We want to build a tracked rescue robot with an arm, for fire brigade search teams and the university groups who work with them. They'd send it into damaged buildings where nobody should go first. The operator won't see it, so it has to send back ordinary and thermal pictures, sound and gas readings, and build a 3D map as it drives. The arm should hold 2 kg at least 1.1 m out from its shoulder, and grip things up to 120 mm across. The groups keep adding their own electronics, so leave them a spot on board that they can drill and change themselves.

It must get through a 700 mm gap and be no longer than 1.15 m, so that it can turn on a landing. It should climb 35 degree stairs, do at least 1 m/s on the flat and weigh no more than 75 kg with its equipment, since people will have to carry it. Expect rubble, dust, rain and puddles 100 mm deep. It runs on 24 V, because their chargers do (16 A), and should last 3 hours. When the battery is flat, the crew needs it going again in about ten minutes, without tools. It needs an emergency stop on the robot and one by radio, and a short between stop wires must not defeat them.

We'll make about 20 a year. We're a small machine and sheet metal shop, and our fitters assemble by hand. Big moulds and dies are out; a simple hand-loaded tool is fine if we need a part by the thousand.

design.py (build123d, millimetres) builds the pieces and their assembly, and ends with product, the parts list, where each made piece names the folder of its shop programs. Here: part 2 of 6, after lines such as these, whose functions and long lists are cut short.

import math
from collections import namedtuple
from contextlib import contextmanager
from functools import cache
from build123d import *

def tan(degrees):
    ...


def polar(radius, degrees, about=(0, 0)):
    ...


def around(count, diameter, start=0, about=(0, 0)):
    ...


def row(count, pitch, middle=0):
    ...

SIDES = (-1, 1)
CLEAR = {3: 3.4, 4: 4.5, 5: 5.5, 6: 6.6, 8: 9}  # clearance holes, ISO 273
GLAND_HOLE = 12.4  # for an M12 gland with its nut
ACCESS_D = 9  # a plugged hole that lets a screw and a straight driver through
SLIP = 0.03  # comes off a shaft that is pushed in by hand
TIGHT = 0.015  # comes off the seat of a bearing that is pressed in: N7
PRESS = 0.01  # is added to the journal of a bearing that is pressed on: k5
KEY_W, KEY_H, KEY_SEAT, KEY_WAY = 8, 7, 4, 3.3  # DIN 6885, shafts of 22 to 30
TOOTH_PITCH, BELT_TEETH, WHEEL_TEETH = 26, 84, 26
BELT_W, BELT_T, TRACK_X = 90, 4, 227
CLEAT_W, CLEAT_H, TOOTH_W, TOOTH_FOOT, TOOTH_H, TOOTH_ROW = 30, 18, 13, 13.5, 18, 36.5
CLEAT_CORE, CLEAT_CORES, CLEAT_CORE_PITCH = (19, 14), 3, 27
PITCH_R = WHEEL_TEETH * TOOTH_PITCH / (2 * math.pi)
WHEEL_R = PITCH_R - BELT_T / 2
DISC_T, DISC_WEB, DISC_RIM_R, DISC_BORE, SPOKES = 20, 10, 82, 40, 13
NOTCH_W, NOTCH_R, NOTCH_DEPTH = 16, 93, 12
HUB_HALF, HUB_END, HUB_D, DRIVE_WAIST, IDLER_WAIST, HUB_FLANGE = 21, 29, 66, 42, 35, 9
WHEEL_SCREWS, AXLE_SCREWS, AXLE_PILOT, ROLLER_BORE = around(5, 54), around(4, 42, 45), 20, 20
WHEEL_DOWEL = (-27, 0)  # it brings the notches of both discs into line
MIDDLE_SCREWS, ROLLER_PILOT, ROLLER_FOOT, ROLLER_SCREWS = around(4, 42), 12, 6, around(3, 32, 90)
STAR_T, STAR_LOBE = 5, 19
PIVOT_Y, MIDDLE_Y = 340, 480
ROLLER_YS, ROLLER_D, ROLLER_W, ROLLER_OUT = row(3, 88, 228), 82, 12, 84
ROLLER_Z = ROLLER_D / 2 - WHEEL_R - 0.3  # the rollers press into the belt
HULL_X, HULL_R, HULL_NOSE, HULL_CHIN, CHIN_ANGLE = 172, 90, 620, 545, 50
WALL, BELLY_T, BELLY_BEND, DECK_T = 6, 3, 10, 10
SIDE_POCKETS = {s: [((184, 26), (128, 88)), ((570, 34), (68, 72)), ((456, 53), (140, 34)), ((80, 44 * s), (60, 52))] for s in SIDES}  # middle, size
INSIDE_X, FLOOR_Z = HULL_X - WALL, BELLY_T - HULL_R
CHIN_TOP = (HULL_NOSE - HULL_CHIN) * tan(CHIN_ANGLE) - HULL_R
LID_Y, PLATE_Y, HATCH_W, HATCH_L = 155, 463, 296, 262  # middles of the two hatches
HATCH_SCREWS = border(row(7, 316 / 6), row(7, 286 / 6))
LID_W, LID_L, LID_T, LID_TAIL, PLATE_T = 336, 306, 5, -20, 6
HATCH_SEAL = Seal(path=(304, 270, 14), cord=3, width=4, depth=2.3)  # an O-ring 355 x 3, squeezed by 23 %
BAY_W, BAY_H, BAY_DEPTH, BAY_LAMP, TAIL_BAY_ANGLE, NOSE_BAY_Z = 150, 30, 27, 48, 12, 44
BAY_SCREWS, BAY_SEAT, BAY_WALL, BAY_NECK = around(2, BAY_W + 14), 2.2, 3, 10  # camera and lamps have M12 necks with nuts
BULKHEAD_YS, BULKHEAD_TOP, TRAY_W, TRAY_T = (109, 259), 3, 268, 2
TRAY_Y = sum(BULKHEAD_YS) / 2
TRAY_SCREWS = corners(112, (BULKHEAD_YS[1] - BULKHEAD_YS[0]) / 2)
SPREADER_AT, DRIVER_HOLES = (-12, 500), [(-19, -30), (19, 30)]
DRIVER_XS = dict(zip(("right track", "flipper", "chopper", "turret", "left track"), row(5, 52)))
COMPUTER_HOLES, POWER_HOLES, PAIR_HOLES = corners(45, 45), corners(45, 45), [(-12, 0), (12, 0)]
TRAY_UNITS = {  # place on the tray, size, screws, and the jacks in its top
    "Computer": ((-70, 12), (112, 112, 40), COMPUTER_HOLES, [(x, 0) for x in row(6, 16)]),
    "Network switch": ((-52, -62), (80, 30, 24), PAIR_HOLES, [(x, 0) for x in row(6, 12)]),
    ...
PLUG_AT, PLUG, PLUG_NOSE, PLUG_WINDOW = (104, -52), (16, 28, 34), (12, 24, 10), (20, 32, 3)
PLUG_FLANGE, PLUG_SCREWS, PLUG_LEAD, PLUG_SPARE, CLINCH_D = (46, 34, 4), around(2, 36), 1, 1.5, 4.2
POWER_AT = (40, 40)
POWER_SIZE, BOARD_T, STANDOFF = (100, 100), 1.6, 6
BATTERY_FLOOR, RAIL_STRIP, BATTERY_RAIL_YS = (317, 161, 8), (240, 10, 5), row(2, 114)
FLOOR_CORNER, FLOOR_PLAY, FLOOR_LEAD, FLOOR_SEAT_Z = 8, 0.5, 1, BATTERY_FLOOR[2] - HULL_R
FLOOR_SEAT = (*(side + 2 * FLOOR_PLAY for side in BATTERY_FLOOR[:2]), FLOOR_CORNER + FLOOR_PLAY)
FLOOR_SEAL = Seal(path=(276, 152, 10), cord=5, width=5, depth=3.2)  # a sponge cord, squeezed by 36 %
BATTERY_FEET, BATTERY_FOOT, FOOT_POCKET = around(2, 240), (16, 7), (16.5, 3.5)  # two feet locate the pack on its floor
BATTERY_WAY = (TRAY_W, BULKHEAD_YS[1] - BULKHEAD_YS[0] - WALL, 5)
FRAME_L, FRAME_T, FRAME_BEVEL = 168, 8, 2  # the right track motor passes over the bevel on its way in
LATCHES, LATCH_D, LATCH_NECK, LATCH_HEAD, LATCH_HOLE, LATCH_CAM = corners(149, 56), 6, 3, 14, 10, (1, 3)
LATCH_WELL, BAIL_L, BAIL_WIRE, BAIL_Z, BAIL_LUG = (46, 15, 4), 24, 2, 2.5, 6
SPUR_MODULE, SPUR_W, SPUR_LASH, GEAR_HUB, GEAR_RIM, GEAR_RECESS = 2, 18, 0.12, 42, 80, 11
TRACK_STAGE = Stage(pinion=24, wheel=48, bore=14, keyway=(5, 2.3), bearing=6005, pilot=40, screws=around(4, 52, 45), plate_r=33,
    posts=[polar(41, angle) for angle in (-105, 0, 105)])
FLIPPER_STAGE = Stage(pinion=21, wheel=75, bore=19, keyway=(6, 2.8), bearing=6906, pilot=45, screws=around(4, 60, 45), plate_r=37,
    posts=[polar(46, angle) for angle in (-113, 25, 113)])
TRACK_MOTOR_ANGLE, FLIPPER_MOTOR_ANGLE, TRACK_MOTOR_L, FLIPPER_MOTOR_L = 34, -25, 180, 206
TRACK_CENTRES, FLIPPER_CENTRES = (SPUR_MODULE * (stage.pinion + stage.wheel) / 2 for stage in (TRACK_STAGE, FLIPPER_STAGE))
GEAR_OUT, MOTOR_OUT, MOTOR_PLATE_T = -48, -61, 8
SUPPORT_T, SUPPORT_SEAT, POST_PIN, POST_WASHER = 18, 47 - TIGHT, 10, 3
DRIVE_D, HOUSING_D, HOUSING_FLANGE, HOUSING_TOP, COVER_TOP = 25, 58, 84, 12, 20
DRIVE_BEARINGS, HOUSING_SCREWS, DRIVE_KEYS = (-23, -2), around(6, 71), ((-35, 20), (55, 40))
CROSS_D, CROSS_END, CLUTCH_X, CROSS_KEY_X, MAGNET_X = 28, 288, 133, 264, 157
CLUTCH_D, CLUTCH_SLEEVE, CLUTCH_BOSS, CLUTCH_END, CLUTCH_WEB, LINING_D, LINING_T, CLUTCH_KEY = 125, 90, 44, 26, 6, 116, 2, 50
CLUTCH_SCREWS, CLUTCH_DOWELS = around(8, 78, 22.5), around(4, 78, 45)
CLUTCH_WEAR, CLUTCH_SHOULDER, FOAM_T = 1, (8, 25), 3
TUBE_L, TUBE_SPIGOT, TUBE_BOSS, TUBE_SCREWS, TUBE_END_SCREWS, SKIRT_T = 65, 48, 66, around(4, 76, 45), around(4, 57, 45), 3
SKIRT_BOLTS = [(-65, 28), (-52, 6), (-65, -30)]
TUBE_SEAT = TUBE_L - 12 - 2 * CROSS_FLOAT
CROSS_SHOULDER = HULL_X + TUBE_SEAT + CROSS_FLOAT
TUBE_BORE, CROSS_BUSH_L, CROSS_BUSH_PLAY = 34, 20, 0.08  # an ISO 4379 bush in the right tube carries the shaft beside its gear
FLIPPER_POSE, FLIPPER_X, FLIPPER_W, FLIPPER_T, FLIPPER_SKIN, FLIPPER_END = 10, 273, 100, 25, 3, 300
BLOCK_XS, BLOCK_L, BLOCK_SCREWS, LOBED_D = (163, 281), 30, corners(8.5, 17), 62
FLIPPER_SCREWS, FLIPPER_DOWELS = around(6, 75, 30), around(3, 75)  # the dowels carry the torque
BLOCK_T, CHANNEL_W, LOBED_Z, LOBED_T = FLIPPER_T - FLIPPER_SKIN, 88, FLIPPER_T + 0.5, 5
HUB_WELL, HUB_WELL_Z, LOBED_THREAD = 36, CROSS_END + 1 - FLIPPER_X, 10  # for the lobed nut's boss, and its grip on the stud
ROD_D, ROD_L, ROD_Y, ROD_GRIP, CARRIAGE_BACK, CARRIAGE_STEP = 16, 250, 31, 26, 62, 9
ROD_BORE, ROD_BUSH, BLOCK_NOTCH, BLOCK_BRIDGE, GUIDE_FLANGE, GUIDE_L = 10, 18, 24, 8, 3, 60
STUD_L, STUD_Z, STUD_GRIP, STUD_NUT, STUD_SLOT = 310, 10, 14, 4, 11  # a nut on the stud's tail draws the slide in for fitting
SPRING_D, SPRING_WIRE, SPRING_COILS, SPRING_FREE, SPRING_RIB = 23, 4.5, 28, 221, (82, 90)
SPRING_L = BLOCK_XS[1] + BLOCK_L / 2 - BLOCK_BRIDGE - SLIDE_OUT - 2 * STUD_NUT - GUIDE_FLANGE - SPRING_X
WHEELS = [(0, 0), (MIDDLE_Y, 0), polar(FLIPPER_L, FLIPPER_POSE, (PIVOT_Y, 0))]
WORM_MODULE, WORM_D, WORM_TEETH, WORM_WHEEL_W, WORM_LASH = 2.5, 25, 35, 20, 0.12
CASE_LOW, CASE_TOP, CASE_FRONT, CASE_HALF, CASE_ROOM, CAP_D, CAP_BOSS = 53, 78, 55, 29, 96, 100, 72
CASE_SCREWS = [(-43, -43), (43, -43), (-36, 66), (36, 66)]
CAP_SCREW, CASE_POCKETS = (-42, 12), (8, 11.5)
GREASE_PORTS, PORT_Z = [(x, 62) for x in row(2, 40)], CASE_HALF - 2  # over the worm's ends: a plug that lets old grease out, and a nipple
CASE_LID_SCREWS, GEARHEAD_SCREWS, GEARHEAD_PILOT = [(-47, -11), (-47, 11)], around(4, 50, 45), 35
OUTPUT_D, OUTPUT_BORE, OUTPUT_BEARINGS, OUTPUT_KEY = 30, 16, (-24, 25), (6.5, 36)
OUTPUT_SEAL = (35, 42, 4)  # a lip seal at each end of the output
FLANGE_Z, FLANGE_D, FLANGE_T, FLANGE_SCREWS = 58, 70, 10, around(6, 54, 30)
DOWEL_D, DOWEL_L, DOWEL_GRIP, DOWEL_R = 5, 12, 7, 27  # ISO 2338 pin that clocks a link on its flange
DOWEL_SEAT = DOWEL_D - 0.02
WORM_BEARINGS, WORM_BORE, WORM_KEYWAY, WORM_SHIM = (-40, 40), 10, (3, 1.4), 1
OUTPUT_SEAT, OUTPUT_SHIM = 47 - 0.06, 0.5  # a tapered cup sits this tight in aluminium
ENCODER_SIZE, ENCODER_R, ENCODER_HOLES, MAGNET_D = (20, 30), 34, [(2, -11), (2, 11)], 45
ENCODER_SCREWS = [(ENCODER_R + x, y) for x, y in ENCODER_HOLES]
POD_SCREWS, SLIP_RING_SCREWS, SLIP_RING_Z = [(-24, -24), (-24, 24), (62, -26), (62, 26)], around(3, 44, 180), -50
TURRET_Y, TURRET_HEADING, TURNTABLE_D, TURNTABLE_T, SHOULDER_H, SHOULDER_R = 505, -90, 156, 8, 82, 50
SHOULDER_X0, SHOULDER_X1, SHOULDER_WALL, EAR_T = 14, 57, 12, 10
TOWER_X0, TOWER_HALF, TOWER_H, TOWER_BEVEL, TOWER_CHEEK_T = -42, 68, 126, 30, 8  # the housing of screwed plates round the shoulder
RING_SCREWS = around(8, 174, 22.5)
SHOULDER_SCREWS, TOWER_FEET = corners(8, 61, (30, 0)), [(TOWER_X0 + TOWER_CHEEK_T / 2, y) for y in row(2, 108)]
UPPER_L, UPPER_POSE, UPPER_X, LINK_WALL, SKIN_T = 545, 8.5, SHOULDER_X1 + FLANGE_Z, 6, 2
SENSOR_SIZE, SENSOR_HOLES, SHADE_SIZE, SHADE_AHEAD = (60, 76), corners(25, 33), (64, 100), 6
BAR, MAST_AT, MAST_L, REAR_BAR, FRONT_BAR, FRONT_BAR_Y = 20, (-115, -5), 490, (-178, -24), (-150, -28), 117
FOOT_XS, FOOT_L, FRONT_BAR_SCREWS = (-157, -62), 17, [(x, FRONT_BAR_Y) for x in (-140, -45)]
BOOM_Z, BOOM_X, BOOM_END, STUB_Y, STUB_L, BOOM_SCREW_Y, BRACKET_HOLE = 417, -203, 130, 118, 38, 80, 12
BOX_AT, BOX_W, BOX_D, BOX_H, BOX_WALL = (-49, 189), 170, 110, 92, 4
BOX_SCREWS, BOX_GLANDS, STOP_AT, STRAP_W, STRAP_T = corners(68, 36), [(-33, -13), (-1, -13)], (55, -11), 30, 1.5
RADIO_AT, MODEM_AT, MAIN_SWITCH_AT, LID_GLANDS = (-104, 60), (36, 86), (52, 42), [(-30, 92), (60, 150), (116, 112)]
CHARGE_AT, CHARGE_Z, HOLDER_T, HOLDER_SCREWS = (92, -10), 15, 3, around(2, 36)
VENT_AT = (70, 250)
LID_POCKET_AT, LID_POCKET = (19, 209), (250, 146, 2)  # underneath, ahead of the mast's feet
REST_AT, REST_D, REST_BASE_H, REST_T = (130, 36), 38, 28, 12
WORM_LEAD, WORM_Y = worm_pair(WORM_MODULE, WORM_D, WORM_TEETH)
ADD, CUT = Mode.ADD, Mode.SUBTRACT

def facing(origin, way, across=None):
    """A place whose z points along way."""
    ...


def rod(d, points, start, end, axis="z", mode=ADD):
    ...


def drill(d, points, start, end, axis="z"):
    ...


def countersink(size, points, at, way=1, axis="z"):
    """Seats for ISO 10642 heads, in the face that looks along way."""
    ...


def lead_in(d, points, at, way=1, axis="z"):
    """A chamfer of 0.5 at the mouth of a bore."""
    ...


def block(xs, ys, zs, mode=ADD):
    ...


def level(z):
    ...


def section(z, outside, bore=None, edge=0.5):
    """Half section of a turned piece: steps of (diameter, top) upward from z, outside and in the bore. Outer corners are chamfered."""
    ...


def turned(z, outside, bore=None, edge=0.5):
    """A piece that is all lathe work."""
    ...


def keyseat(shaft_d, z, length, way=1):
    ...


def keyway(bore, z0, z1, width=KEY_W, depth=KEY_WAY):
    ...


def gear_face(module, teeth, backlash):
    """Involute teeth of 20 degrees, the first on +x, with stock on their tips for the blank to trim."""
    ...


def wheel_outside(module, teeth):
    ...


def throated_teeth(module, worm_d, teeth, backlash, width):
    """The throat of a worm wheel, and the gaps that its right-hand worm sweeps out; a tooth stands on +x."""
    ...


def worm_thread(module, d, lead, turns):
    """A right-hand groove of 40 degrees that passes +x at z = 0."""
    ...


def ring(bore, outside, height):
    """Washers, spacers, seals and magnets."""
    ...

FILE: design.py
def belt_station(distance):
    """Point on the belt's pitch line, and the angle of its outward normal, so far from under the rear axle."""
    normal = -90
    for a, b, c in zip(WHEELS, WHEELS[1:] + WHEELS, WHEELS[2:] + WHEELS):
        if distance <= math.dist(a, b):
            return polar(distance, normal + 90, polar(PITCH_R, normal, a)), normal
        distance -= math.dist(a, b)
        wrap = (math.degrees(math.atan2(c[1] - b[1], c[0] - b[0])) - 90 - normal) % 360
        if (turn := math.degrees(distance / PITCH_R)) <= wrap:
            return polar(PITCH_R, normal + turn, b), normal + turn
        distance, normal = distance - math.radians(wrap) * PITCH_R, normal + wrap


# ---------------------------------------------------------------- hull
def motor_posts(stage, centre, centres, angle):
    return [polar(y, angle + 90, polar(centres + x, angle, centre)) for x, y in stage.posts]


def hull_side(side):
    """In the plane of the hull's side, y up, with z = 0 on the outer face of the right side and on the inner face of the left."""
    pivot, middle, rollers = (PIVOT_Y, 0), (MIDDLE_Y, 0), [(y, ROLLER_Z) for y in ROLLER_YS]
    shifted = lambda points, to: [(to[0] + x, to[1] + y) for x, y in points]
    with BuildPart() as piece:
        with BuildSketch():
            Polygon((0, -HULL_R), (HULL_CHIN, -HULL_R), (HULL_NOSE, CHIN_TOP), (HULL_NOSE, HULL_R), (0, HULL_R), align=None)
            fillet(vertices().filter_by(lambda v: v.X > 1 and v.Y < HULL_R - 1), BELLY_BEND + BELLY_T)
            Circle(HULL_R)
        extrude(amount=-WALL)
        for d, at in ((HOUSING_D, (0, 0)), (TUBE_SPIGOT, pivot), (AXLE_PILOT, middle)):
            drill(d, [at], -WALL, 0)
        drill(ROLLER_PILOT, rollers, -WALL, 0)
        drill(5, HOUSING_SCREWS + shifted(TUBE_SCREWS, pivot) + shifted(MIDDLE_SCREWS, middle) + at_each(rollers, ROLLER_SCREWS), -WALL, 0)
        drill(4, shifted(SKIRT_BOLTS, pivot), -WALL, 0)
        with BuildSketch(level(-WALL * (side > 0))) as pockets:  # on the inside
            for at, size in SIDE_POCKETS[side]:
                with Locations(at):
                    RectangleRounded(*size, 10)
        extrude(pockets.sketch, side * (WALL - BELLY_T), mode=CUT)
        drill(POST_PIN, motor_posts(TRACK_STAGE, (0, 0), TRACK_CENTRES, -side * TRACK_MOTOR_ANGLE), -WALL, 0)
        if side > 0:
            drill(POST_PIN, motor_posts(FLIPPER_STAGE, pivot, FLIPPER_CENTRES, FLIPPER_MOTOR_ANGLE), -WALL, 0)
        else:
            drill(3, shifted(ENCODER_SCREWS, pivot), -WALL, 0)
    return piece.part


def make_hull_side_left():
    return hull_side(-1)


def make_hull_side_right():
    return hull_side(1)


def belly_section(inset):
    with BuildSketch(Plane.YZ) as outline:
        slant = inset * tan(CHIN_ANGLE / 2), inset * tan(45 - CHIN_ANGLE / 2)
        Polygon((0, inset - HULL_R), (HULL_CHIN - slant[0], inset - HULL_R), (HULL_NOSE - inset, CHIN_TOP + slant[1]), (HULL_NOSE - inset, HULL_R),
            (0, HULL_R), align=None)
        fillet(vertices().filter_by(lambda v: v.X > 1 and v.Y < HULL_R - 1), BELLY_BEND + BELLY_T - inset)
        Circle(HULL_R - inset)
    return outline.sketch


BAY_ARC = 2 * math.degrees(math.asin((BAY_H / 2 + 0.3) / (HULL_R - BELLY_T)))
BAYS = {"Tail": facing((0, *polar(HULL_R, 180 - TAIL_BAY_ANGLE)), (0, *polar(1, 180 - TAIL_BAY_ANGLE))), "Nose": facing((0, HULL_NOSE, NOSE_BAY_Z), (0, 1, 0))}


def make_hull_belly():
    with BuildPart() as piece:
        extrude(belly_section(0), INSIDE_X, both=True)
        extrude(belly_section(BELLY_T), INSIDE_X, both=True, mode=CUT)
        with BuildSketch(Plane.YZ):
            Polygon((0, 0), *(polar(2 * HULL_R, 180 - TAIL_BAY_ANGLE + s * BAY_ARC / 2) for s in SIDES), align=None)
        extrude(amount=BAY_W / 2 + 0.3, both=True, mode=CUT)
        block((-BAY_W / 2 - 0.3, BAY_W / 2 + 0.3), (HULL_NOSE - BELLY_T, HULL_NOSE), (NOSE_BAY_Z - BAY_H / 2 - 0.3, NOSE_BAY_Z + BAY_H / 2 + 0.3), CUT)
        with Locations(*[bay * Pos(*at) for bay in BAYS.values() for at in BAY_SCREWS]):
            Cylinder(3 / 2, 4 * BELLY_T, mode=CUT)
        with BuildSketch(Plane((0, TRAY_Y, -HULL_R))):  # for the battery's floor
            RectangleRounded(*FLOOR_SEAT)
        extrude(amount=BELLY_T, mode=CUT)
    return piece.part


def make_deck_frame():
    with BuildPart() as piece:
        block((-INSIDE_X, INSIDE_X), (0, HULL_NOSE - BELLY_T), (-DECK_T, 0))
        with BuildSketch():
            with Locations((0, LID_Y), (0, PLATE_Y)):
                RectangleRounded(HATCH_W, HATCH_L, 10)
        extrude(amount=-DECK_T, mode=CUT)
        drill(4, [(x, y + middle) for middle in (LID_Y, PLATE_Y) for x, y in HATCH_SCREWS], 2 - DECK_T, 0)  # blind, so that they lead no water in
    return piece.part


def make_bulkhead():
    with BuildPart() as piece:
        block((-INSIDE_X, INSIDE_X), (FLOOR_Z + FRAME_T, BULKHEAD_TOP), (-WALL / 2, WALL / 2))
        with BuildSketch():
            with Locations(*[(x, (FLOOR_Z + BULKHEAD_TOP) / 2) for x in row(4, 78)]):
                RectangleRounded(66, 58, 10)
        extrude(amount=WALL, both=True, mode=CUT)
        drill(4, [(x, 0) for x, y in TRAY_SCREWS if y > 0], BULKHEAD_TOP - 11, BULKHEAD_TOP, "y")
    return piece.part


def make_heat_spreader():
    with BuildPart() as piece:
        with BuildSketch():
            RectangleRounded(264, 74, 4)
        extrude(amount=WALL)
        drill(3, [(middle + x, y) for middle in DRIVER_XS.values() for x, y in DRIVER_HOLES], 0, WALL)
    return piece.part


def make_battery_frame():  # welded tight round its outer edge; the seat for the battery's floor is milled in the welded hull
    with BuildPart() as piece:
        block((-INSIDE_X, INSIDE_X), row(2, FRAME_L), (0, FRAME_T))
        chamfer(piece.edges().group_by(Axis.Z)[-1], FRAME_BEVEL)
        for outline, depth in ((BATTERY_WAY, FRAME_T), (FLOOR_SEAT, FLOOR_SEAT_Z - FLOOR_Z)):
            with BuildSketch():
                RectangleRounded(*outline)
            extrude(amount=depth, mode=CUT)
        drill(LATCH_HOLE, LATCHES, 0, FRAME_T)
    return piece.part


def latch_places(z):
    """On the battery's floor, with y the way that each bail folds."""
    return [Pos(x, y, z) * Rot(0, 0, 180 * (y > 0)) for x, y in LATCHES]


def make_battery_floor():  # z outward from its sealing face; it is thick, so that no stone dents it into the cells
    length, width, depth = LATCH_WELL
    with BuildPart() as piece:
        with BuildSketch():
            RectangleRounded(*BATTERY_FLOOR[:2], FLOOR_CORNER)
        extrude(amount=BATTERY_FLOOR[2])
        chamfer(piece.edges().filter_by(Plane.XY), FLOOR_LEAD)
        seal_groove(0, 0, FLOOR_SEAL)
        drill(FOOT_POCKET[0], BATTERY_FEET, 0, FOOT_POCKET[1])
        with BuildSketch(*latch_places(BATTERY_FLOOR[2])) as wells:
            with Locations((0, (length - width) / 2)):
                SlotOverall(length, width, rotation=90)
        extrude(wells.sketch, -depth, mode=CUT)
        drill(CLEAR[LATCH_D], LATCHES, 0, BATTERY_FLOOR[2])
    return piece.part


def camera_bay(radius):
    """A recessed front for a camera and two lamps, z outward from the hull's skin; radius: that of the skin."""
    with BuildPart() as piece:
        with BuildSketch(level(-4)):
            RectangleRounded(BAY_W + 26, BAY_H + 10, 5)
        extrude(amount=6.5)
        if radius:
            drill(2 * radius, [(0, -radius)], -BAY_W, BAY_W, "x")
            rod(2 * radius + 5, [(0, -radius)], -BAY_W, BAY_W, "x", Mode.INTERSECT)
        else:
            block((-BAY_W, BAY_W), (-BAY_H, BAY_H), (-4, 0), CUT)
        block((-BAY_W / 2, BAY_W / 2), (-BAY_H / 2, BAY_H / 2), (-BAY_DEPTH, 0.5))
        with BuildSketch(level(-7)):
            RectangleRounded(BAY_W - 6, BAY_H - 4, 4)
        extrude(amount=10, mode=CUT)
        drill(22.4, [(0, 0)], BAY_WALL - BAY_DEPTH, 0)
        drill(18.4, around(2, 2 * BAY_LAMP), BAY_WALL - BAY_DEPTH, 0)
        drill(GLAND_HOLE, [(x, 0) for x in row(3, BAY_LAMP)], -BAY_DEPTH, 0)
        drill(CLEAR[3], BAY_SCREWS, -4, BAY_SEAT)
        drill(7, BAY_SCREWS, BAY_SEAT, 4)
    return piece.part


def make_tail_camera_bay():
    return camera_bay(HULL_R)


def make_nose_camera_bay():
    return camera_bay(0)


def seal_groove(y, z, seal=HATCH_SEAL):
    """In the underside, at z, of a cover whose hatch has its middle at y."""
    with BuildSketch(Plane((0, y, z))) as groove:
        for s, mode in ((1, ADD), (-1, CUT)):
            RectangleRounded(seal.path[0] + s * seal.width, seal.path[1] + s * seal.width, seal.path[2] + s * seal.width / 2, mode=mode)
    extrude(groove.sketch, seal.depth, mode=CUT)


def at_each(places, holes):
    return [(a + x, b + y) for a, b in places for x, y in holes]


LID_BOX_GLANDS = at_each([BOX_AT], BOX_GLANDS)
FOOT_Y = MAST_AT[1] - BAR / 2 - FOOT_L
FOOT_SCREWS = [(x, FOOT_Y - BRACKET_HOLE) for x in FOOT_XS]


def make_lid():
    with BuildPart() as piece:
        with BuildSketch():
            with Locations((0, LID_TAIL)):
                RectangleRounded(LID_W, LID_Y + LID_L / 2 - LID_TAIL, 6, align=(Align.CENTER, Align.MIN))
            with Locations(*[(x, LID_TAIL) for x in FOOT_XS]):
                RectangleRounded(BAR + 2, 2 * (LID_TAIL - FOOT_Y + BAR + 2), 3)
        extrude(amount=-LID_T)
        seal_groove(LID_Y, -LID_T)
        with BuildSketch(level(-LID_T)):
            with Locations(LID_POCKET_AT):
                Rectangle(*LID_POCKET[:2])
            with Locations(LID_GLANDS[1]):
                Rectangle(30, 30, mode=CUT)
            fillet(vertices(), 6.5)
            for d, bosses in ((12, at_each([BOX_AT], BOX_SCREWS)), (19, [*LID_BOX_GLANDS, VENT_AT])):
                with Locations(*bosses):
                    Circle(d / 2, mode=CUT)
        extrude(amount=LID_POCKET[2], mode=CUT)
        drill(CLEAR[4], at_each([(0, LID_Y)], HATCH_SCREWS) + at_each([RADIO_AT, MODEM_AT], PAIR_HOLES), -LID_T, 0)
        drill(CLEAR[5], [MAST_AT], -LID_T, 0)
        countersink(5, [MAST_AT], -LID_T, -1)
        drill(CLEAR[6], [REST_AT], -LID_T, 0)
        drill(5, FOOT_SCREWS + FRONT_BAR_SCREWS, -LID_T, 0)
        drill(4, at_each([BOX_AT], BOX_SCREWS) + at_each([CHARGE_AT], HOLDER_SCREWS), -LID_T, 0)
        drill(12, [*LID_GLANDS[:2], *LID_BOX_GLANDS, VENT_AT], -LID_T, 0)  # M12 x 1.5: a gland for each lead, and the vent
        drill(16, LID_GLANDS[2:], -LID_T, 0)  # M16 x 1.5: the charging lead's gland
        drill(22.5, [MAIN_SWITCH_AT], -LID_T, 0)  # IEC 60947-5-1 panel hole
    return piece.part


def make_socket_holder():
    """It holds the charging lead's socket over the lid's tail, facing rearward."""
    with BuildPart() as piece:
        with BuildSketch():
            RectangleRounded(48, 16, 4)
        extrude(amount=HOLDER_T)
        with BuildSketch(Plane.XZ):
            Rectangle(24, CHARGE_Z, align=(Align.CENTER, Align.MIN))
            with Locations((0, CHARGE_Z)):
                Circle(12)
        extrude(amount=HOLDER_T, both=True)
        drill(GLAND_HOLE, [(0, CHARGE_Z)], -HOLDER_T, HOLDER_T, "y")  # IEC 61076-2-111, M12
        drill(CLEAR[4], HOLDER_SCREWS, 0, HOLDER_T)
    return piece.part


def turret_unit_points(points):
    return [polar(y, TURRET_HEADING + 90, polar(x, TURRET_HEADING)) for x, y in points]


def make_turret_plate():
    with BuildPart() as piece:
        with BuildSketch():
            with Locations((0, PLATE_Y - TURRET_Y)):
                RectangleRounded(LID_W, LID_L, 6)
        extrude(amount=-PLATE_T)
        seal_groove(PLATE_Y - TURRET_Y, -PLATE_T)
        drill(CLEAR[4], at_each([(0, PLATE_Y - TURRET_Y)], HATCH_SCREWS), -PLATE_T, 0)
        drill(CAP_BOSS + 0.3, [(0, 0)], -PLATE_T, 0)
        drill(CLEAR[5], turret_unit_points(CASE_SCREWS), -PLATE_T, 0)
        drill(5, RING_SCREWS, -PLATE_T, 0)
        drill(ACCESS_D, turret_unit_points(GREASE_PORTS), -PLATE_T, 0)
    return piece.part


TRAY_L, TRAY_LEG, TRAY_SKIRT = BULKHEAD_YS[1] - BULKHEAD_YS[0] + 14, 30, BULKHEAD_YS[1] - BULKHEAD_YS[0] - 10
TRAY_EARS = TRAY_W - 28
TRAY_TONGUE = [row(2, size, middle) for size, middle in zip(POWER_SIZE, POWER_AT)]
TRAY_HOLES = [hole for at, _, holes, _ in TRAY_UNITS.values() for hole in at_each([at], holes)] + at_each([POWER_AT], POWER_HOLES)
TRAY_NUTS = at_each([PLUG_AT], PLUG_SCREWS)


def make_tray():  # its skirts keep the battery
    with BuildPart() as piece:
        with BuildSketch(Plane.XZ):
            for inset, mode in ((0, ADD), (TRAY_T, CUT)):
                with Locations((0, TRAY_T - inset)):
                    RectangleRounded(TRAY_W + 2 * (TRAY_T - inset), 4 * TRAY_LEG, 2 * TRAY_T - inset, align=(Align.CENTER, Align.MAX), mode=mode)
        extrude(amount=TRAY_SKIRT / 2, both=True)
        block((-TRAY_W, TRAY_W), (-TRAY_L, TRAY_L), (-5 * TRAY_LEG, -TRAY_LEG), CUT)
        block((-TRAY_EARS / 2, TRAY_EARS / 2), (-TRAY_L / 2, TRAY_L / 2), (0, TRAY_T))
        block(*TRAY_TONGUE, (0, TRAY_T))
        with BuildSketch():
            with Locations(PLUG_AT):
                RectangleRounded(*PLUG_WINDOW)
        extrude(amount=TRAY_T, mode=CUT)
        drill(CLEAR[4], TRAY_SCREWS, 0, TRAY_T)
        drill(CLEAR[3], TRAY_HOLES, 0, TRAY_T)
        drill(CLINCH_D, TRAY_NUTS, 0, TRAY_T)
    return piece.part


def circuit_board(size, holes):
    with BuildPart() as piece:
        with BuildSketch():
            Rectangle(*size)
        extrude(amount=BOARD_T)
        drill(3.2, holes, 0, BOARD_T)
    return piece.part


def make_power_board():
    return circuit_board(POWER_SIZE, POWER_HOLES)


def make_encoder_board():
    return circuit_board(ENCODER_SIZE, ENCODER_HOLES)


def make_microphone_board():
    return circuit_board(SENSOR_SIZE, SENSOR_HOLES)


def make_sensor_board():
    return circuit_board(SENSOR_SIZE, SENSOR_HOLES)


# ---------------------------------------------------------------- tracks
def make_track_belt_cleat():
    """z outward from the band, x across it. It is bonded to the band's back and bends with it:
    0.3 MPa in the bond when one cleat alone takes the track's peak pull on a stair's edge."""
    with BuildPart() as piece:
        with BuildSketch(Plane.YZ):
            with BuildLine():
                waist = CLEAT_W / 2 - 0.3, CLEAT_H - CLEAT_W / 2 + 1.4
                Polyline((-waist[0], waist[1]), (-CLEAT_W / 2, 0), (CLEAT_W / 2, 0), waist)
                ThreePointArc(waist, (0, CLEAT_H), (-waist[0], waist[1]))
            make_face()
        extrude(amount=BELT_W / 2, both=True)
        with BuildSketch(Plane.XZ):
            Trapezoid(BELT_W, 1.5 * CLEAT_H, 80, align=(Align.CENTER, Align.MIN))
        extrude(amount=CLEAT_W, both=True, mode=Mode.INTERSECT)
        with BuildSketch():  # cored to an even wall
            with GridLocations(CLEAT_CORE_PITCH, 0, CLEAT_CORES, 1):
                SlotOverall(*CLEAT_CORE)
        extrude(amount=CLEAT_H / 2, taper=8, mode=CUT)
    return piece.part


def make_wheel_disc():
    step, rim, fork = 360 / SPOKES, DISC_RIM_R - 1, 56
    with BuildSketch() as windows:
        Polygon(polar(36, step / 2), polar(fork, 3.2), polar(rim, step / 4 + 2.2), polar(rim, step / 2), polar(rim, 0.75 * step - 2.2),
            polar(fork, step - 3.2), align=None)
        Polygon(polar(fork + 2, 0), polar(rim, 1.6 - step / 4), polar(rim, step / 4 - 1.6), align=None)
        fillet(vertices(), 2.1)
    with BuildPart() as piece:
        rod(2 * WHEEL_R, [(0, 0)], 0, DISC_T)
        drill(2 * DISC_RIM_R, [(0, 0)], DISC_WEB, DISC_T)
        with BuildSketch():
            with PolarLocations(0, SPOKES):
                add(windows.sketch)
        extrude(amount=DISC_WEB, mode=CUT)
        with BuildSketch(level(DISC_T)):
            with PolarLocations(NOTCH_R + NOTCH_W, WHEEL_TEETH):
                SlotCenterToCenter(2 * NOTCH_W, NOTCH_W)
        extrude(amount=-NOTCH_DEPTH, mode=CUT)
        drill(DISC_BORE, [(0, 0)], 0, DISC_WEB)
        drill(CLEAR[5], WHEEL_SCREWS, 0, DISC_WEB)
        drill(DOWEL_D + 0.2, [WHEEL_DOWEL], 0, DISC_WEB)
    return piece.part


def wheel_hub(waist, bore):
    """Flanges and spigots for two discs; the outer spigot ends where the bore does."""
    inner, spigot = HUB_HALF - HUB_FLANGE, DISC_BORE - 0.1
    revolve(section(-HUB_END, [(spigot, -HUB_HALF), (HUB_D, -inner), (waist, inner), (HUB_D, HUB_HALF), (spigot, bore[-1][1])], bore), Axis.Z)
    drill(5, WHEEL_SCREWS, -HUB_HALF, HUB_HALF)
    drill(DOWEL_SEAT, [WHEEL_DOWEL], -HUB_HALF, HUB_HALF)


def make_drive_hub():
    with BuildPart() as piece:
        wheel_hub(DRIVE_WAIST, [(DRIVE_D, HUB_HALF + DISC_WEB)])
        keyway(DRIVE_D, -HUB_END, HUB_HALF + DISC_WEB)
    return piece.part

def make_idler_hub():
    with BuildPart() as piece:
        wheel_hub(IDLER_WAIST, [(32 - TIGHT, 7 - HUB_END), (28, HUB_END - 7), (32 - TIGHT, HUB_END)])  # two 6804 bearings
    return piece.part


def make_idler_spacer():
    return turned(0, [(23.5, 2 * HUB_END - 14)], [(20.2, 2 * HUB_END - 14)], edge=0.3)


AXLE_FACE = HULL_X - TRACK_X


def make_idler_axle():
    with BuildPart() as piece:
        revolve(section(AXLE_FACE - 3, [(AXLE_PILOT - SLIP, AXLE_FACE), (56, AXLE_FACE + 8), (23.5, -HUB_END), (20, HUB_END - 0.5)]), Axis.Z)
        drill(5, AXLE_SCREWS, AXLE_FACE, AXLE_FACE + 8)  # for a carriage
        drill(CLEAR[5], MIDDLE_SCREWS, AXLE_FACE, AXLE_FACE + 8)  # for the hull
        drill(8, [(0, 0)], HUB_END - 19, HUB_END)
    return piece.part


def make_wheel_star():
    with BuildPart() as piece:
        with BuildSketch():
            Circle(STAR_LOBE)
            with PolarLocations(18.5, len(WHEEL_SCREWS)):
                SlotOverall(37, STAR_LOBE)
            fillet(vertices().filter_by(lambda v: 15 < math.hypot(v.X, v.Y) < 20), 3)
        extrude(amount=STAR_T)
        drill(13, [(0, 0)], 0, STAR_T)
        drill(CLEAR[5], WHEEL_SCREWS, 0, STAR_T)
        countersink(5, WHEEL_SCREWS, STAR_T)
    return piece.part


DRIVE_NOSE, DRIVE_COLLAR = HUB_END - 1 - AXLE_FACE, 30
DRIVE_THREAD = 12, 1.75, DRIVE_NOSE + 20, DRIVE_NOSE + 3  # diameter, pitch, from, to


def make_drive_shaft():
    with BuildPart() as piece:
        revolve(section(GEAR_OUT + 1, [(DRIVE_D - SLIP, DRIVE_BEARINGS[0]), (DRIVE_D + PRESS, HOUSING_TOP - 2), (DRIVE_COLLAR, -HUB_END - AXLE_FACE),
            (DRIVE_D - SLIP, DRIVE_NOSE), DRIVE_THREAD[::2]]), Axis.Z)
        drill(8, [(0, 0)], GEAR_OUT, GEAR_OUT + 20)
        for z, length in DRIVE_KEYS:
            keyseat(DRIVE_D, z, length)
    return piece.part


def make_drive_housing():  # two 7005 bearings, back to back
    with BuildPart() as piece:
        revolve(section(DRIVE_BEARINGS[0] - 3, [(HOUSING_D - SLIP, 0), (HOUSING_FLANGE, HOUSING_TOP)], [(41, DRIVE_BEARINGS[0]), (47, HOUSING_TOP)]), Axis.Z)
        drill(CLEAR[5], HOUSING_SCREWS, 0, HOUSING_TOP)
    return piece.part


def make_seal_cover():  # lip seal 30 x 40 x 7
    with BuildPart() as piece:
        revolve(section(HOUSING_TOP - 2, [(47 - SLIP, HOUSING_TOP), (HOUSING_FLANGE, COVER_TOP)], [(40, COVER_TOP - 1.5), (32, COVER_TOP)]), Axis.Z)
        drill(CLEAR[5], HOUSING_SCREWS, HOUSING_TOP, COVER_TOP)
        countersink(5, HOUSING_SCREWS, COVER_TOP)
    return piece.part


BEARING_GAP = DRIVE_BEARINGS[1] - DRIVE_BEARINGS[0] - 12  # spacers paired by length keep the matched bearings' setting


def make_inner_spacer():
    return turned(0, [(31, BEARING_GAP)], [(DRIVE_D + 0.2, BEARING_GAP)], edge=0.3)


def make_outer_spacer():
    return turned(0, [(46.9, BEARING_GAP)], [(41, BEARING_GAP)], edge=0.3)


def spur_gear(teeth, width, bore, boss=()):
    extrude(gear_face(SPUR_MODULE, teeth, SPUR_LASH), bore[-1][1])
    revolve(section(0, [(SPUR_MODULE * (teeth + 2), width), *boss], bore), Axis.Z, mode=Mode.INTERSECT)


def make_track_gear():
    length = DRIVE_BEARINGS[0] - GEAR_OUT
    with BuildPart() as piece:
        spur_gear(TRACK_STAGE.wheel, SPUR_W, [(DRIVE_D, length)], [(GEAR_HUB, length - 5), (36, length)])
        keyway(DRIVE_D, 0, length)
        with BuildSketch():
            Circle(GEAR_RIM / 2)
            Circle(GEAR_HUB / 2, mode=CUT)
        extrude(amount=GEAR_RECESS, mode=CUT)
        drill(16, around(6, 62, 30), 0, SPUR_W)
    return piece.part


PINION_OUT, SUPPORT_OUT = GEAR_OUT - 1, -WALL - SUPPORT_T


def pinion(stage):  # with a DIN 6885 keyway, and a journal for the support's bearing
    shoulder, journal = SUPPORT_OUT - PINION_OUT - 0.4, BEARINGS[stage.bearing][0]
    with BuildPart() as piece:
        spur_gear(stage.pinion, SPUR_W + 2, [(stage.bore, shoulder + 12)], [(journal + 5, shoulder), (journal - SLIP, shoulder + 12)])
        keyway(stage.bore, 0, shoulder + 12, *stage.keyway)
    return piece.part


def make_pinion():
    return pinion(TRACK_STAGE)


def make_flipper_pinion(stock=0):
    return pinion(FLIPPER_STAGE._replace(bore=FLIPPER_STAGE.bore - 2 * stock))


def three_arms(radius, posts, thickness):
    with BuildSketch() as outline:
        with Locations(Rot(0, 0, 180)):
            Circle(radius)
        for x, y in posts:
            SlotCenterPoint((x / 2, y / 2), (x, y), 18)
        fillet(vertices().filter_by(lambda v: abs(math.hypot(v.X, v.Y) - radius) < 0.01 and min(math.dist((v.X, v.Y), p) for p in posts) < 22), 6.5)
    extrude(outline.sketch, thickness)


def pinion_support(stage):  # its bearing takes most of the tooth force off the gearhead
    with BuildPart() as piece:
        three_arms(29, stage.posts, SUPPORT_T)
        drill(SUPPORT_SEAT, [(0, 0)], 0, BEARINGS[stage.bearing][2])
        lead_in(SUPPORT_SEAT, [(0, 0)], 0, -1)
        drill(41, [(0, 0)], 0, SUPPORT_T)
        drill(POST_PIN, stage.posts, 0, SUPPORT_T)
    return piece.part


def make_pinion_support():
    return pinion_support(TRACK_STAGE)


def make_flipper_pinion_support():
    return pinion_support(FLIPPER_STAGE)


def motor_plate(stage):
    with BuildPart() as piece:
        three_arms(stage.plate_r, stage.posts, MOTOR_PLATE_T)
        drill(stage.pilot, [(0, 0)], 0, MOTOR_PLATE_T)
        drill(POST_PIN, stage.posts, 0, MOTOR_PLATE_T)
        drill(CLEAR[5], stage.screws, 0, MOTOR_PLATE_T)
        countersink(5, stage.screws, MOTOR_PLATE_T)
    return piece.part


def make_motor_plate():
    return motor_plate(TRACK_STAGE)


def make_flipper_motor_plate():
    return motor_plate(FLIPPER_STAGE)


def make_motor_post():
    """A stepped dowel: pressed into the pinion support, and a close fit in the motor plate and the hull's side"""
    length = SUPPORT_OUT - MOTOR_OUT - MOTOR_PLATE_T
    low, top = 0.5 - MOTOR_PLATE_T, length + SUPPORT_T + WALL - 1
    with BuildPart() as piece:
        revolve(section(low, [(POST_PIN - SLIP, 0), (14, length), (POST_PIN + 3 * PRESS, length + SUPPORT_T - 1), (POST_PIN - SLIP, top)]), Axis.Z)
        drill(6, [(0, 0)], low, low + 18)
        drill(6, [(0, 0)], top - 18, top)
    return piece.part


def make_roller_post():
    with BuildPart() as piece:
        revolve(section(1 - WALL, [(ROLLER_PILOT - SLIP, 0), (44, ROLLER_FOOT), (20, TUBE_L), (14, ROLLER_OUT - 8), (10, ROLLER_OUT - 0.5)]), Axis.Z)
        drill(CLEAR[5], ROLLER_SCREWS, 0, ROLLER_FOOT)
        drill(5, [(0, 0)], ROLLER_OUT - 14, ROLLER_OUT)
    return piece.part


def make_roller():  # pressed on a 6000 bearing; the skirt plate keeps it from walking off
    return turned(-ROLLER_W, [(ROLLER_D, 0)], [(ROLLER_BORE, -8), (25.9, 0)], edge=1)


def make_skirt_plate():
    """The pale plate behind the rollers, about the flipper's pivot."""
    back = WHEEL_R + 3 - PIVOT_Y
    with BuildPart() as piece:
        with BuildSketch():
            Polygon((back, ROLLER_Z - 16), (-6, ROLLER_Z - 16), (TUBE_BOSS / 2, -30), (TUBE_BOSS / 2, 42), (back, 42), align=None)
            fillet(vertices(), 12)
        extrude(amount=SKIRT_T)
        drill(42, [(0, 0)], 0, SKIRT_T)
        drill(CLEAR[4], TUBE_END_SCREWS + SKIRT_BOLTS, 0, SKIRT_T)
        drill(14.6, [(y - PIVOT_Y, ROLLER_Z) for y in ROLLER_YS], 0, SKIRT_T)
    return piece.part


# ---------------------------------------------------------------- flippers
def make_cross_shaft():
    with BuildPart() as piece:
        revolve(section(-CROSS_END, [(DRIVE_D - SLIP, -CROSS_SHOULDER - 12), (DRIVE_D + PRESS, -CROSS_SHOULDER), (CROSS_D, CROSS_SHOULDER),
            (DRIVE_D + PRESS, CROSS_SHOULDER + 12), (DRIVE_D - SLIP, CROSS_END)]), Axis.Z)
        keyseat(CROSS_D, CLUTCH_X, CLUTCH_KEY)
        for s in SIDES:
            keyseat(DRIVE_D, s * CROSS_KEY_X, 40, -1)
            drill(8, [(0, 0)], s * (CROSS_END - 20), s * CROSS_END)
    return piece.part


def make_flipper_gear(stock=0):
    rim = (SPUR_W - CLUTCH_WEB) / 2
    with BuildPart() as piece:
        spur_gear(FLIPPER_STAGE.wheel, SPUR_W, [(CLUTCH_D + 1, rim), (CLUTCH_SLEEVE - 2 * stock, SPUR_W - rim), (CLUTCH_D + 1, SPUR_W)])
    return piece.part


CLUTCH_HALF, CLUTCH_GRUB = CLUTCH_WEB / 2 + LINING_T, -19


def make_clutch_hub():
    with BuildPart() as piece:
        steps = [(CLUTCH_BOSS, CLUTCH_WEAR - CLUTCH_HALF), (CLUTCH_SLEEVE - 0.08, CLUTCH_HALF), (CLUTCH_D, CLUTCH_HALF + WALL), (CLUTCH_BOSS, CLUTCH_END)]
        revolve(section(-CLUTCH_END, steps, [(CROSS_D + SLIP, CLUTCH_END)]), Axis.Z)
        keyway(CROSS_D, -CLUTCH_END, CLUTCH_END)
        drill(6, CLUTCH_SCREWS, -CLUTCH_HALF, CLUTCH_END)
        drill(DOWEL_SEAT, CLUTCH_DOWELS, -CLUTCH_HALF, CLUTCH_END)
        drill(18, around(4, 66), -CLUTCH_HALF, CLUTCH_END)
        drill(5, [(0, CLUTCH_GRUB)], 0, CLUTCH_BOSS / 2, "x")
    return piece.part


def make_clutch_plate():  # it slides on four dowels, which take its half of the torque
    with BuildPart() as piece:
        rod(CLUTCH_D, [(0, 0)], 0, WALL)
        drill(CLUTCH_BOSS + 8, [(0, 0)], 0, WALL)
        drill(CLEAR[CLUTCH_SHOULDER[0]], CLUTCH_SCREWS, 0, WALL)
        drill(DOWEL_D + 0.1, CLUTCH_DOWELS, 0, WALL)
    return piece.part


def make_flipper_tube():  # lip seal 28 x 40 x 7 and a 6005 bearing
    with BuildPart() as piece:
        revolve(section(1 - WALL, [(TUBE_SPIGOT - SLIP, 0), (88, 6), (44, TUBE_SEAT - 11), (TUBE_BOSS, TUBE_L)],
            [(TUBE_BORE, TUBE_SEAT - 7.5), (40, TUBE_SEAT), (47, TUBE_L)]), Axis.Z)
        drill(CLEAR[5], TUBE_SCREWS, 0, 6)
        drill(4, TUBE_END_SCREWS, TUBE_L - 11, TUBE_L)
    return piece.part


def make_flipper_hub():  # its keyway breaks out through the nose that bears on the inner ring
    nose, top = CROSS_SHOULDER + 12 - FLIPPER_X, FLIPPER_T
    with BuildPart() as piece:
        revolve(section(nose, [(31, nose + 1), (38, nose + 8), (44, BLOCK_T - 9), (CHANNEL_W - 2, BLOCK_T), (LOBED_D - 0.1, top)],
            [(DRIVE_D, HUB_WELL_Z), (HUB_WELL, top)]), Axis.Z)
        drill(5, FLIPPER_SCREWS, BLOCK_T - 9, BLOCK_T)
        drill(DOWEL_SEAT, FLIPPER_DOWELS, BLOCK_T - 9, BLOCK_T)
        keyway(DRIVE_D, nose, top)
    return piece.part


def make_lobed_nut():
    """On a stud in the cross shaft's end, it clamps the flipper's hub and the bearing against the shaft's shoulder."""
    with BuildPart() as piece:
        revolve(section(HUB_WELL_Z, [(HUB_WELL - 0.4, LOBED_Z), (LOBED_D, LOBED_Z + LOBED_T)]), Axis.Z)
        drill(9, around(12, LOBED_D + 3), LOBED_Z, LOBED_Z + LOBED_T)
        drill(8, [(0, 0)], HUB_WELL_Z, HUB_WELL_Z + LOBED_THREAD + 2)
    return piece.part


def make_flipper_arm():
    with BuildPart() as piece:
        with BuildSketch():
            Rectangle(FLIPPER_END, FLIPPER_W, align=(Align.MIN, Align.CENTER))
            fillet(vertices().group_by(Axis.X)[-1], 4)
            Circle(FLIPPER_W / 2)
        extrude(amount=FLIPPER_T)
        with BuildSketch():
            with Locations((FLIPPER_END, 0)):
                SlotCenterToCenter(2 * FLIPPER_END, CHANNEL_W)
            with Locations((SPRING_RIB[0], 0)):  # the rib on which the spring bears
                Rectangle(SPRING_RIB[1] - SPRING_RIB[0], FLIPPER_W, align=(Align.MIN, Align.CENTER), mode=CUT)
            fillet(vertices().filter_by(lambda v: round(v.X) in SPRING_RIB), 6.5)
        extrude(amount=BLOCK_T, mode=CUT)
        block(SPRING_RIB, row(2, STUD_SLOT), (0, STUD_Z + STUD_SLOT / 2), CUT)
        drill(LOBED_D, [(0, 0)], 0, FLIPPER_T)
        drill(CLEAR[5], FLIPPER_SCREWS + at_each([(x, 0) for x in BLOCK_XS], BLOCK_SCREWS), BLOCK_T, FLIPPER_T)
        drill(DOWEL_D, [(-x, y) for x, y in FLIPPER_DOWELS], BLOCK_T, FLIPPER_T)
    return piece.part


ROD_HOLES = [(s * ROD_Y, BLOCK_T / 2) for s in SIDES]


def make_guide_block():
    with BuildPart() as piece:
        block((-BLOCK_L / 2, BLOCK_L / 2), (0.1 - CHANNEL_W / 2, CHANNEL_W / 2 - 0.1), (0, BLOCK_T))
        block((BLOCK_BRIDGE - BLOCK_L / 2, BLOCK_L), row(2, BLOCK_NOTCH), (0, BLOCK_T), CUT)
        drill(ROD_BUSH, ROD_HOLES, -BLOCK_L, BLOCK_L, "x")
        drill(CLEAR[8], [(0, STUD_Z)], -BLOCK_L, BLOCK_L, "x")
        drill(5, BLOCK_SCREWS, 0, BLOCK_T)
    return piece.part


def make_bush_block():  # one each side of the spring; the rod's tail presses it against the flipper's skin
    with BuildPart() as piece:
        block((-BLOCK_L / 2, BLOCK_L / 2), (BLOCK_NOTCH / 2, CHANNEL_W / 2 - 0.1), (0, BLOCK_T))
        drill(ROD_BUSH, ROD_HOLES[1:], -BLOCK_L, BLOCK_L, "x")
        drill(5, [(x, y) for x, y in BLOCK_SCREWS if y > 0], 0, BLOCK_T)
    return piece.part


CARRIAGE_GRUBS = [(ROD_GRIP / 2 - CARRIAGE_BACK, s * ROD_Y) for s in SIDES]


def make_carriage():
    with BuildPart() as piece:
        with BuildSketch():
            Polygon((-CARRIAGE_BACK, -42), (-26, -42), (30, -26), (30, 26), (-26, 42), (-CARRIAGE_BACK, 42), align=None)
            fillet(vertices().group_by(Axis.X)[-1], 16)
        extrude(amount=FLIPPER_T)
        block((-30, 30), (-42, 42), (0, CARRIAGE_STEP), CUT)
        drill(AXLE_PILOT, [(0, 0)], CARRIAGE_STEP, FLIPPER_T)
        drill(CLEAR[5], AXLE_SCREWS, CARRIAGE_STEP, FLIPPER_T)
        drill(ROD_D + SLIP, ROD_HOLES, -CARRIAGE_BACK, ROD_GRIP - CARRIAGE_BACK, "x")
        drill(8, [(0, STUD_Z)], -CARRIAGE_BACK, 18 - CARRIAGE_BACK, "x")
        drill(6, CARRIAGE_GRUBS, BLOCK_T / 2, FLIPPER_T)
    return piece.part


def make_tension_spring():
    return ring(SPRING_D - 2 * SPRING_WIRE, SPRING_D, SPRING_L)


def make_spring_guide():  # it keeps the spring straight and off the stud's thread
    return turned(-GUIDE_FLANGE, [(SPRING_D - 1, 0), (SPRING_D - 2 * SPRING_WIRE - 1, GUIDE_L)], [(8.5, GUIDE_L)])


# ---------------------------------------------------------------- worm unit
def make_worm_case():  # 7003 bearings for the worm, a 32906 and a lip seal for the output
    centre, worm, floor = [(0, 0)], [(WORM_Y, 0)], OUTPUT_BEARINGS[0] + 12
    with BuildPart() as piece:
        block((-CASE_LOW, CASE_FRONT), (-CASE_LOW, CASE_TOP), (-CASE_HALF, CASE_HALF))
        drill(CAP_D, centre, CASE_HALF - 5, CASE_HALF)
        lead_in(CAP_D, centre, CASE_HALF)
        drill(CASE_ROOM, centre, floor, CASE_HALF)
        drill(OUTPUT_SEAT, centre, OUTPUT_BEARINGS[0], floor)
        lead_in(OUTPUT_SEAT, centre, floor)
        drill(OUTPUT_SEAL[1], centre, -CASE_HALF, floor)
        lead_in(OUTPUT_SEAL[1], centre, -CASE_HALF, -1)
        with BuildSketch(level(-CASE_HALF)):
            with Locations((0, 62)):
                RectangleRounded(56, 22, 6.5)
        extrude(amount=CASE_POCKETS[0], mode=CUT)
        with BuildSketch(level(-CASE_HALF)):
            SlotArc(Edge.make_circle(38, start_angle=45, end_angle=315), 18)
        extrude(amount=CASE_POCKETS[1], mode=CUT)
        drill(14, GREASE_PORTS, PORT_Z, CASE_HALF)
        drill(6, GREASE_PORTS, 0, PORT_Z)
        drill(GEARHEAD_PILOT, worm, WORM_BEARINGS[0], CASE_FRONT, "x")
        lead_in(GEARHEAD_PILOT, worm, CASE_FRONT, 1, "x")
        drill(28, worm, WORM_BEARINGS[0] - 2, CASE_FRONT, "x")
        drill(4, at_each(worm, GEARHEAD_SCREWS), CASE_FRONT - 11, CASE_FRONT, "x")
        for s in SIDES:
            drill(5, CASE_SCREWS, s * (CASE_HALF - 13), s * CASE_HALF)
        drill(3, ENCODER_SCREWS, -CASE_HALF, 8 - CASE_HALF)
        drill(3, CASE_LID_SCREWS, CASE_TOP - 8, CASE_TOP, "y")
    return piece.part


def make_elbow_case():
    with BuildPart() as piece:
        add(make_worm_case())
        mirror(about=Plane.YZ, mode=Mode.REPLACE)
    return piece.part


def make_bearing_cap():  # a 32906 bearing and a lip seal 35 x 42 x 4; a screw through the link's wall keeps it from turning
    seat = OUTPUT_BEARINGS[1] + 12
    with BuildPart() as piece:
        revolve(section(CASE_HALF - 5, [(CAP_D - SLIP, CASE_HALF), (CAP_BOSS, seat + 6)],
            [(OUTPUT_SEAT, seat + OUTPUT_SHIM), (OUTPUT_SEAL[1], seat + 4.5), (36, seat + 6)]), Axis.Z)
        drill(4, [(math.hypot(*CAP_SCREW), 0)], CASE_HALF - 5, CASE_HALF)
    return piece.part


OUTPUT_NUT = -CASE_HALF - 0.5
OUTPUT_TAIL, OUTPUT_THREAD = OUTPUT_NUT - 12, (OUTPUT_D, 1.5, OUTPUT_NUT - 7.5, OUTPUT_NUT + 1)


def make_output_shaft():  # M30 x 1.5 for a KM6 nut
    with BuildPart() as piece:
        steps = [(CROSS_D - SLIP, OUTPUT_NUT - 7.5), (OUTPUT_D, OUTPUT_BEARINGS[1] + 12), (OUTPUT_SEAL[0], FLANGE_Z - FLANGE_T), (FLANGE_D, FLANGE_Z),
            (OUTPUT_D - SLIP, FLANGE_Z + 3)]
        revolve(section(OUTPUT_TAIL, steps, [(OUTPUT_BORE, FLANGE_Z + 3)]), Axis.Z)
        drill(6, FLANGE_SCREWS, FLANGE_Z - FLANGE_T, FLANGE_Z)
        drill(DOWEL_SEAT, [(DOWEL_R, 0)], FLANGE_Z - FLANGE_T, FLANGE_Z)
        for way in SIDES:
            keyseat(OUTPUT_D, *OUTPUT_KEY, way)
    return piece.part


WHEEL_HUB = OUTPUT_BEARINGS[0] + 12, OUTPUT_BEARINGS[1]


def worm_wheel():
    half = WORM_WHEEL_W / 2
    with BuildPart() as piece:
        revolve(section(-half, [(wheel_outside(WORM_MODULE, WORM_TEETH), half)], [(70, half)], edge=0), Axis.Z)
        throated_teeth(WORM_MODULE, WORM_D, WORM_TEETH, WORM_LASH, WORM_WHEEL_W)
        revolve(section(WHEEL_HUB[0], [(39, WHEEL_HUB[0] + 2), (46, -3), (72, 3), (46, WHEEL_HUB[1] - 2), (39, WHEEL_HUB[1])],
            [(OUTPUT_D + SLIP, WHEEL_HUB[1])]), Axis.Z)
        block(row(2, OUTPUT_D + 2 * KEY_WAY), row(2, KEY_W), WHEEL_HUB, CUT)
    return piece.part


def make_nut_washer():  # the tail's lip seal runs on it
    length = OUTPUT_BEARINGS[0] - OUTPUT_NUT
    return turned(0, [(OUTPUT_SEAL[0], length)], [(OUTPUT_D + SLIP, length)], edge=0.3)


WORM_HALF, WORM_NECK = 16, 27


def worm_shaft():  # DIN 6885 keyway 3 x 1.4; its far shoulder passes the wheel's throat
    root, end = WORM_D - 2.5 * WORM_MODULE - 0.4, WORM_BEARINGS[1] + 10
    with BuildPart() as piece:
        steps = [(17, WORM_BEARINGS[0] + 10), (WORM_D - 2 * WORM_MODULE - 0.4, -WORM_NECK), (root, -WORM_HALF), (WORM_D + 2 * WORM_MODULE, WORM_HALF),
            (root, WORM_NECK), (21, WORM_BEARINGS[1]), (17 + PRESS, end)]
        revolve(section(WORM_BEARINGS[0], steps, [(0, WORM_NECK + 1), (WORM_BORE, end)], edge=0.3), Axis.Z)
        worm_thread(WORM_MODULE, WORM_D, WORM_LEAD, 3)
        keyway(WORM_BORE, WORM_NECK + 2, end, *WORM_KEYWAY)
    return piece.part


def make_encoder_pod():
    """Cover over a worm unit's encoder and the way for its lead, z outward from the side plate"""
    with BuildPart() as piece:
        with BuildSketch():
            with Locations((20, 0)):
                RectangleRounded(108, 68, 16)
        extrude(amount=11)
        fillet(piece.edges().group_by(Axis.Z)[-1], 3)
        with BuildSketch():
            Circle(26)
            with Locations((36, 0)):
                RectangleRounded(68, 38, 4)
        extrude(amount=9, mode=CUT)
        drill(CLEAR[3], POD_SCREWS, 0, 11)
        drill(6.5, POD_SCREWS, 5, 11)
    return piece.part


def make_shoulder_pod():
    """An encoder pod with a duct, in which the trunk turns from the shoulder's hollow shaft into the upper arm"""
    with BuildPart() as duct:
        for inset, mode in ((0, ADD), (2, CUT)):
            with BuildSketch(Plane.XZ):
                with Locations((29, 0)):
                    RectangleRounded(83 - 2 * inset, 50 - 2 * inset, 12 - inset)
            extrude(amount=14 - inset, both=True, mode=mode)
        split(bisect_by=level(9))
    with BuildPart() as piece:
        add(make_encoder_pod())
        block(row(2, 79, 29), row(2, 24), (0, 11), CUT)
        add(duct.part)
    return piece.part


def make_slip_ring_bracket():
    feet = CASE_SCREWS[:2]
    with BuildPart() as piece:
        with BuildSketch(level(SLIP_RING_Z)):
            Circle(27)
            for x, y in feet:
                SlotCenterPoint((x / 2, y / 2), (x, y), 16)
        extrude(amount=7)
        rod(16, feet, SLIP_RING_Z, -CASE_HALF)
        drill(CLEAR[5], feet, SLIP_RING_Z, -CASE_HALF)
        drill(20, [(0, 0)], SLIP_RING_Z, -CASE_HALF)
        drill(2.3, SLIP_RING_SCREWS, SLIP_RING_Z, -CASE_HALF)
    return piece.part


# ---------------------------------------------------------------- turret
RING_Z, RING_T, TILT_BEARING = CASE_HALF + PLATE_T, 5, FLANGE_Z - 11


def make_turret_ring():  # seat for a 6816 bearing
    with BuildPart() as piece:
        revolve(section(RING_Z, [(190, RING_Z + RING_T), (110, TILT_BEARING + 10)], [(CAP_BOSS + 0.05, RING_Z + 8), (92, TILT_BEARING),
            (100 - TIGHT, TILT_BEARING + 10)]), Axis.Z)
        drill(CLEAR[5], CASE_SCREWS + RING_SCREWS, RING_Z, RING_Z + RING_T)
        drill(ACCESS_D, GREASE_PORTS, RING_Z, RING_Z + RING_T)
    return piece.part


def make_turntable():
    """Its top on z = 0, x toward the shoulder's flange. Its spigot slides in the 6816 bearing: the tapered bearings alone set its height."""
    under, screws = -TURNTABLE_T, turret_unit_points(FLANGE_SCREWS)
    with BuildPart() as piece:
        revolve(section(under - 11, [(80 - SLIP, under), (TURNTABLE_D, 0)], [(FLANGE_D + 1, under), (OUTPUT_D, 0)], edge=1), Axis.Z)
        drill(CLEAR[6], screws, under, 0)
        countersink(6, screws, 0)
        drill(DOWEL_D, turret_unit_points([(DOWEL_R, 0)]), under, 0)
        drill(6, SHOULDER_SCREWS, under, 0)
        drill(CLEAR[4], TOWER_FEET, under, 0)
        drill(ACCESS_D, [(-math.hypot(*GREASE_PORTS[0]), 0)], under, 0)  # it is turned over a grease port for the gun or key
    return piece.part


def bevelled(half, low, high, bevel):
    return [(half, low), (half, high - bevel), (half - bevel, high), (bevel - half, high), (-half, high - bevel), (-half, low)]


TOWER_OUTLINE = bevelled(TOWER_HALF, 0, TOWER_H, TOWER_BEVEL)
TOWER_EDGES = list(zip(TOWER_OUTLINE, TOWER_OUTLINE[1:]))
TOWER_PLATES = "front", "slope", "top", "slope", "back"


def tower_face(a, b):
    """The middle of the face from a to b, with z outward."""
    return facing((0, (a[0] + b[0]) / 2, (a[1] + b[1]) / 2), (0, b[1] - a[1], a[0] - b[0]))


def tower_screws(a, b):
    span = math.dist(a, b) - 24
    count = 2 + (span > 60)
    return [(x, y) for x in (TOWER_X0 + TOWER_CHEEK_T / 2, SHOULDER_X1 - LINK_WALL / 2) for y in row(count, span / (count - 1))]
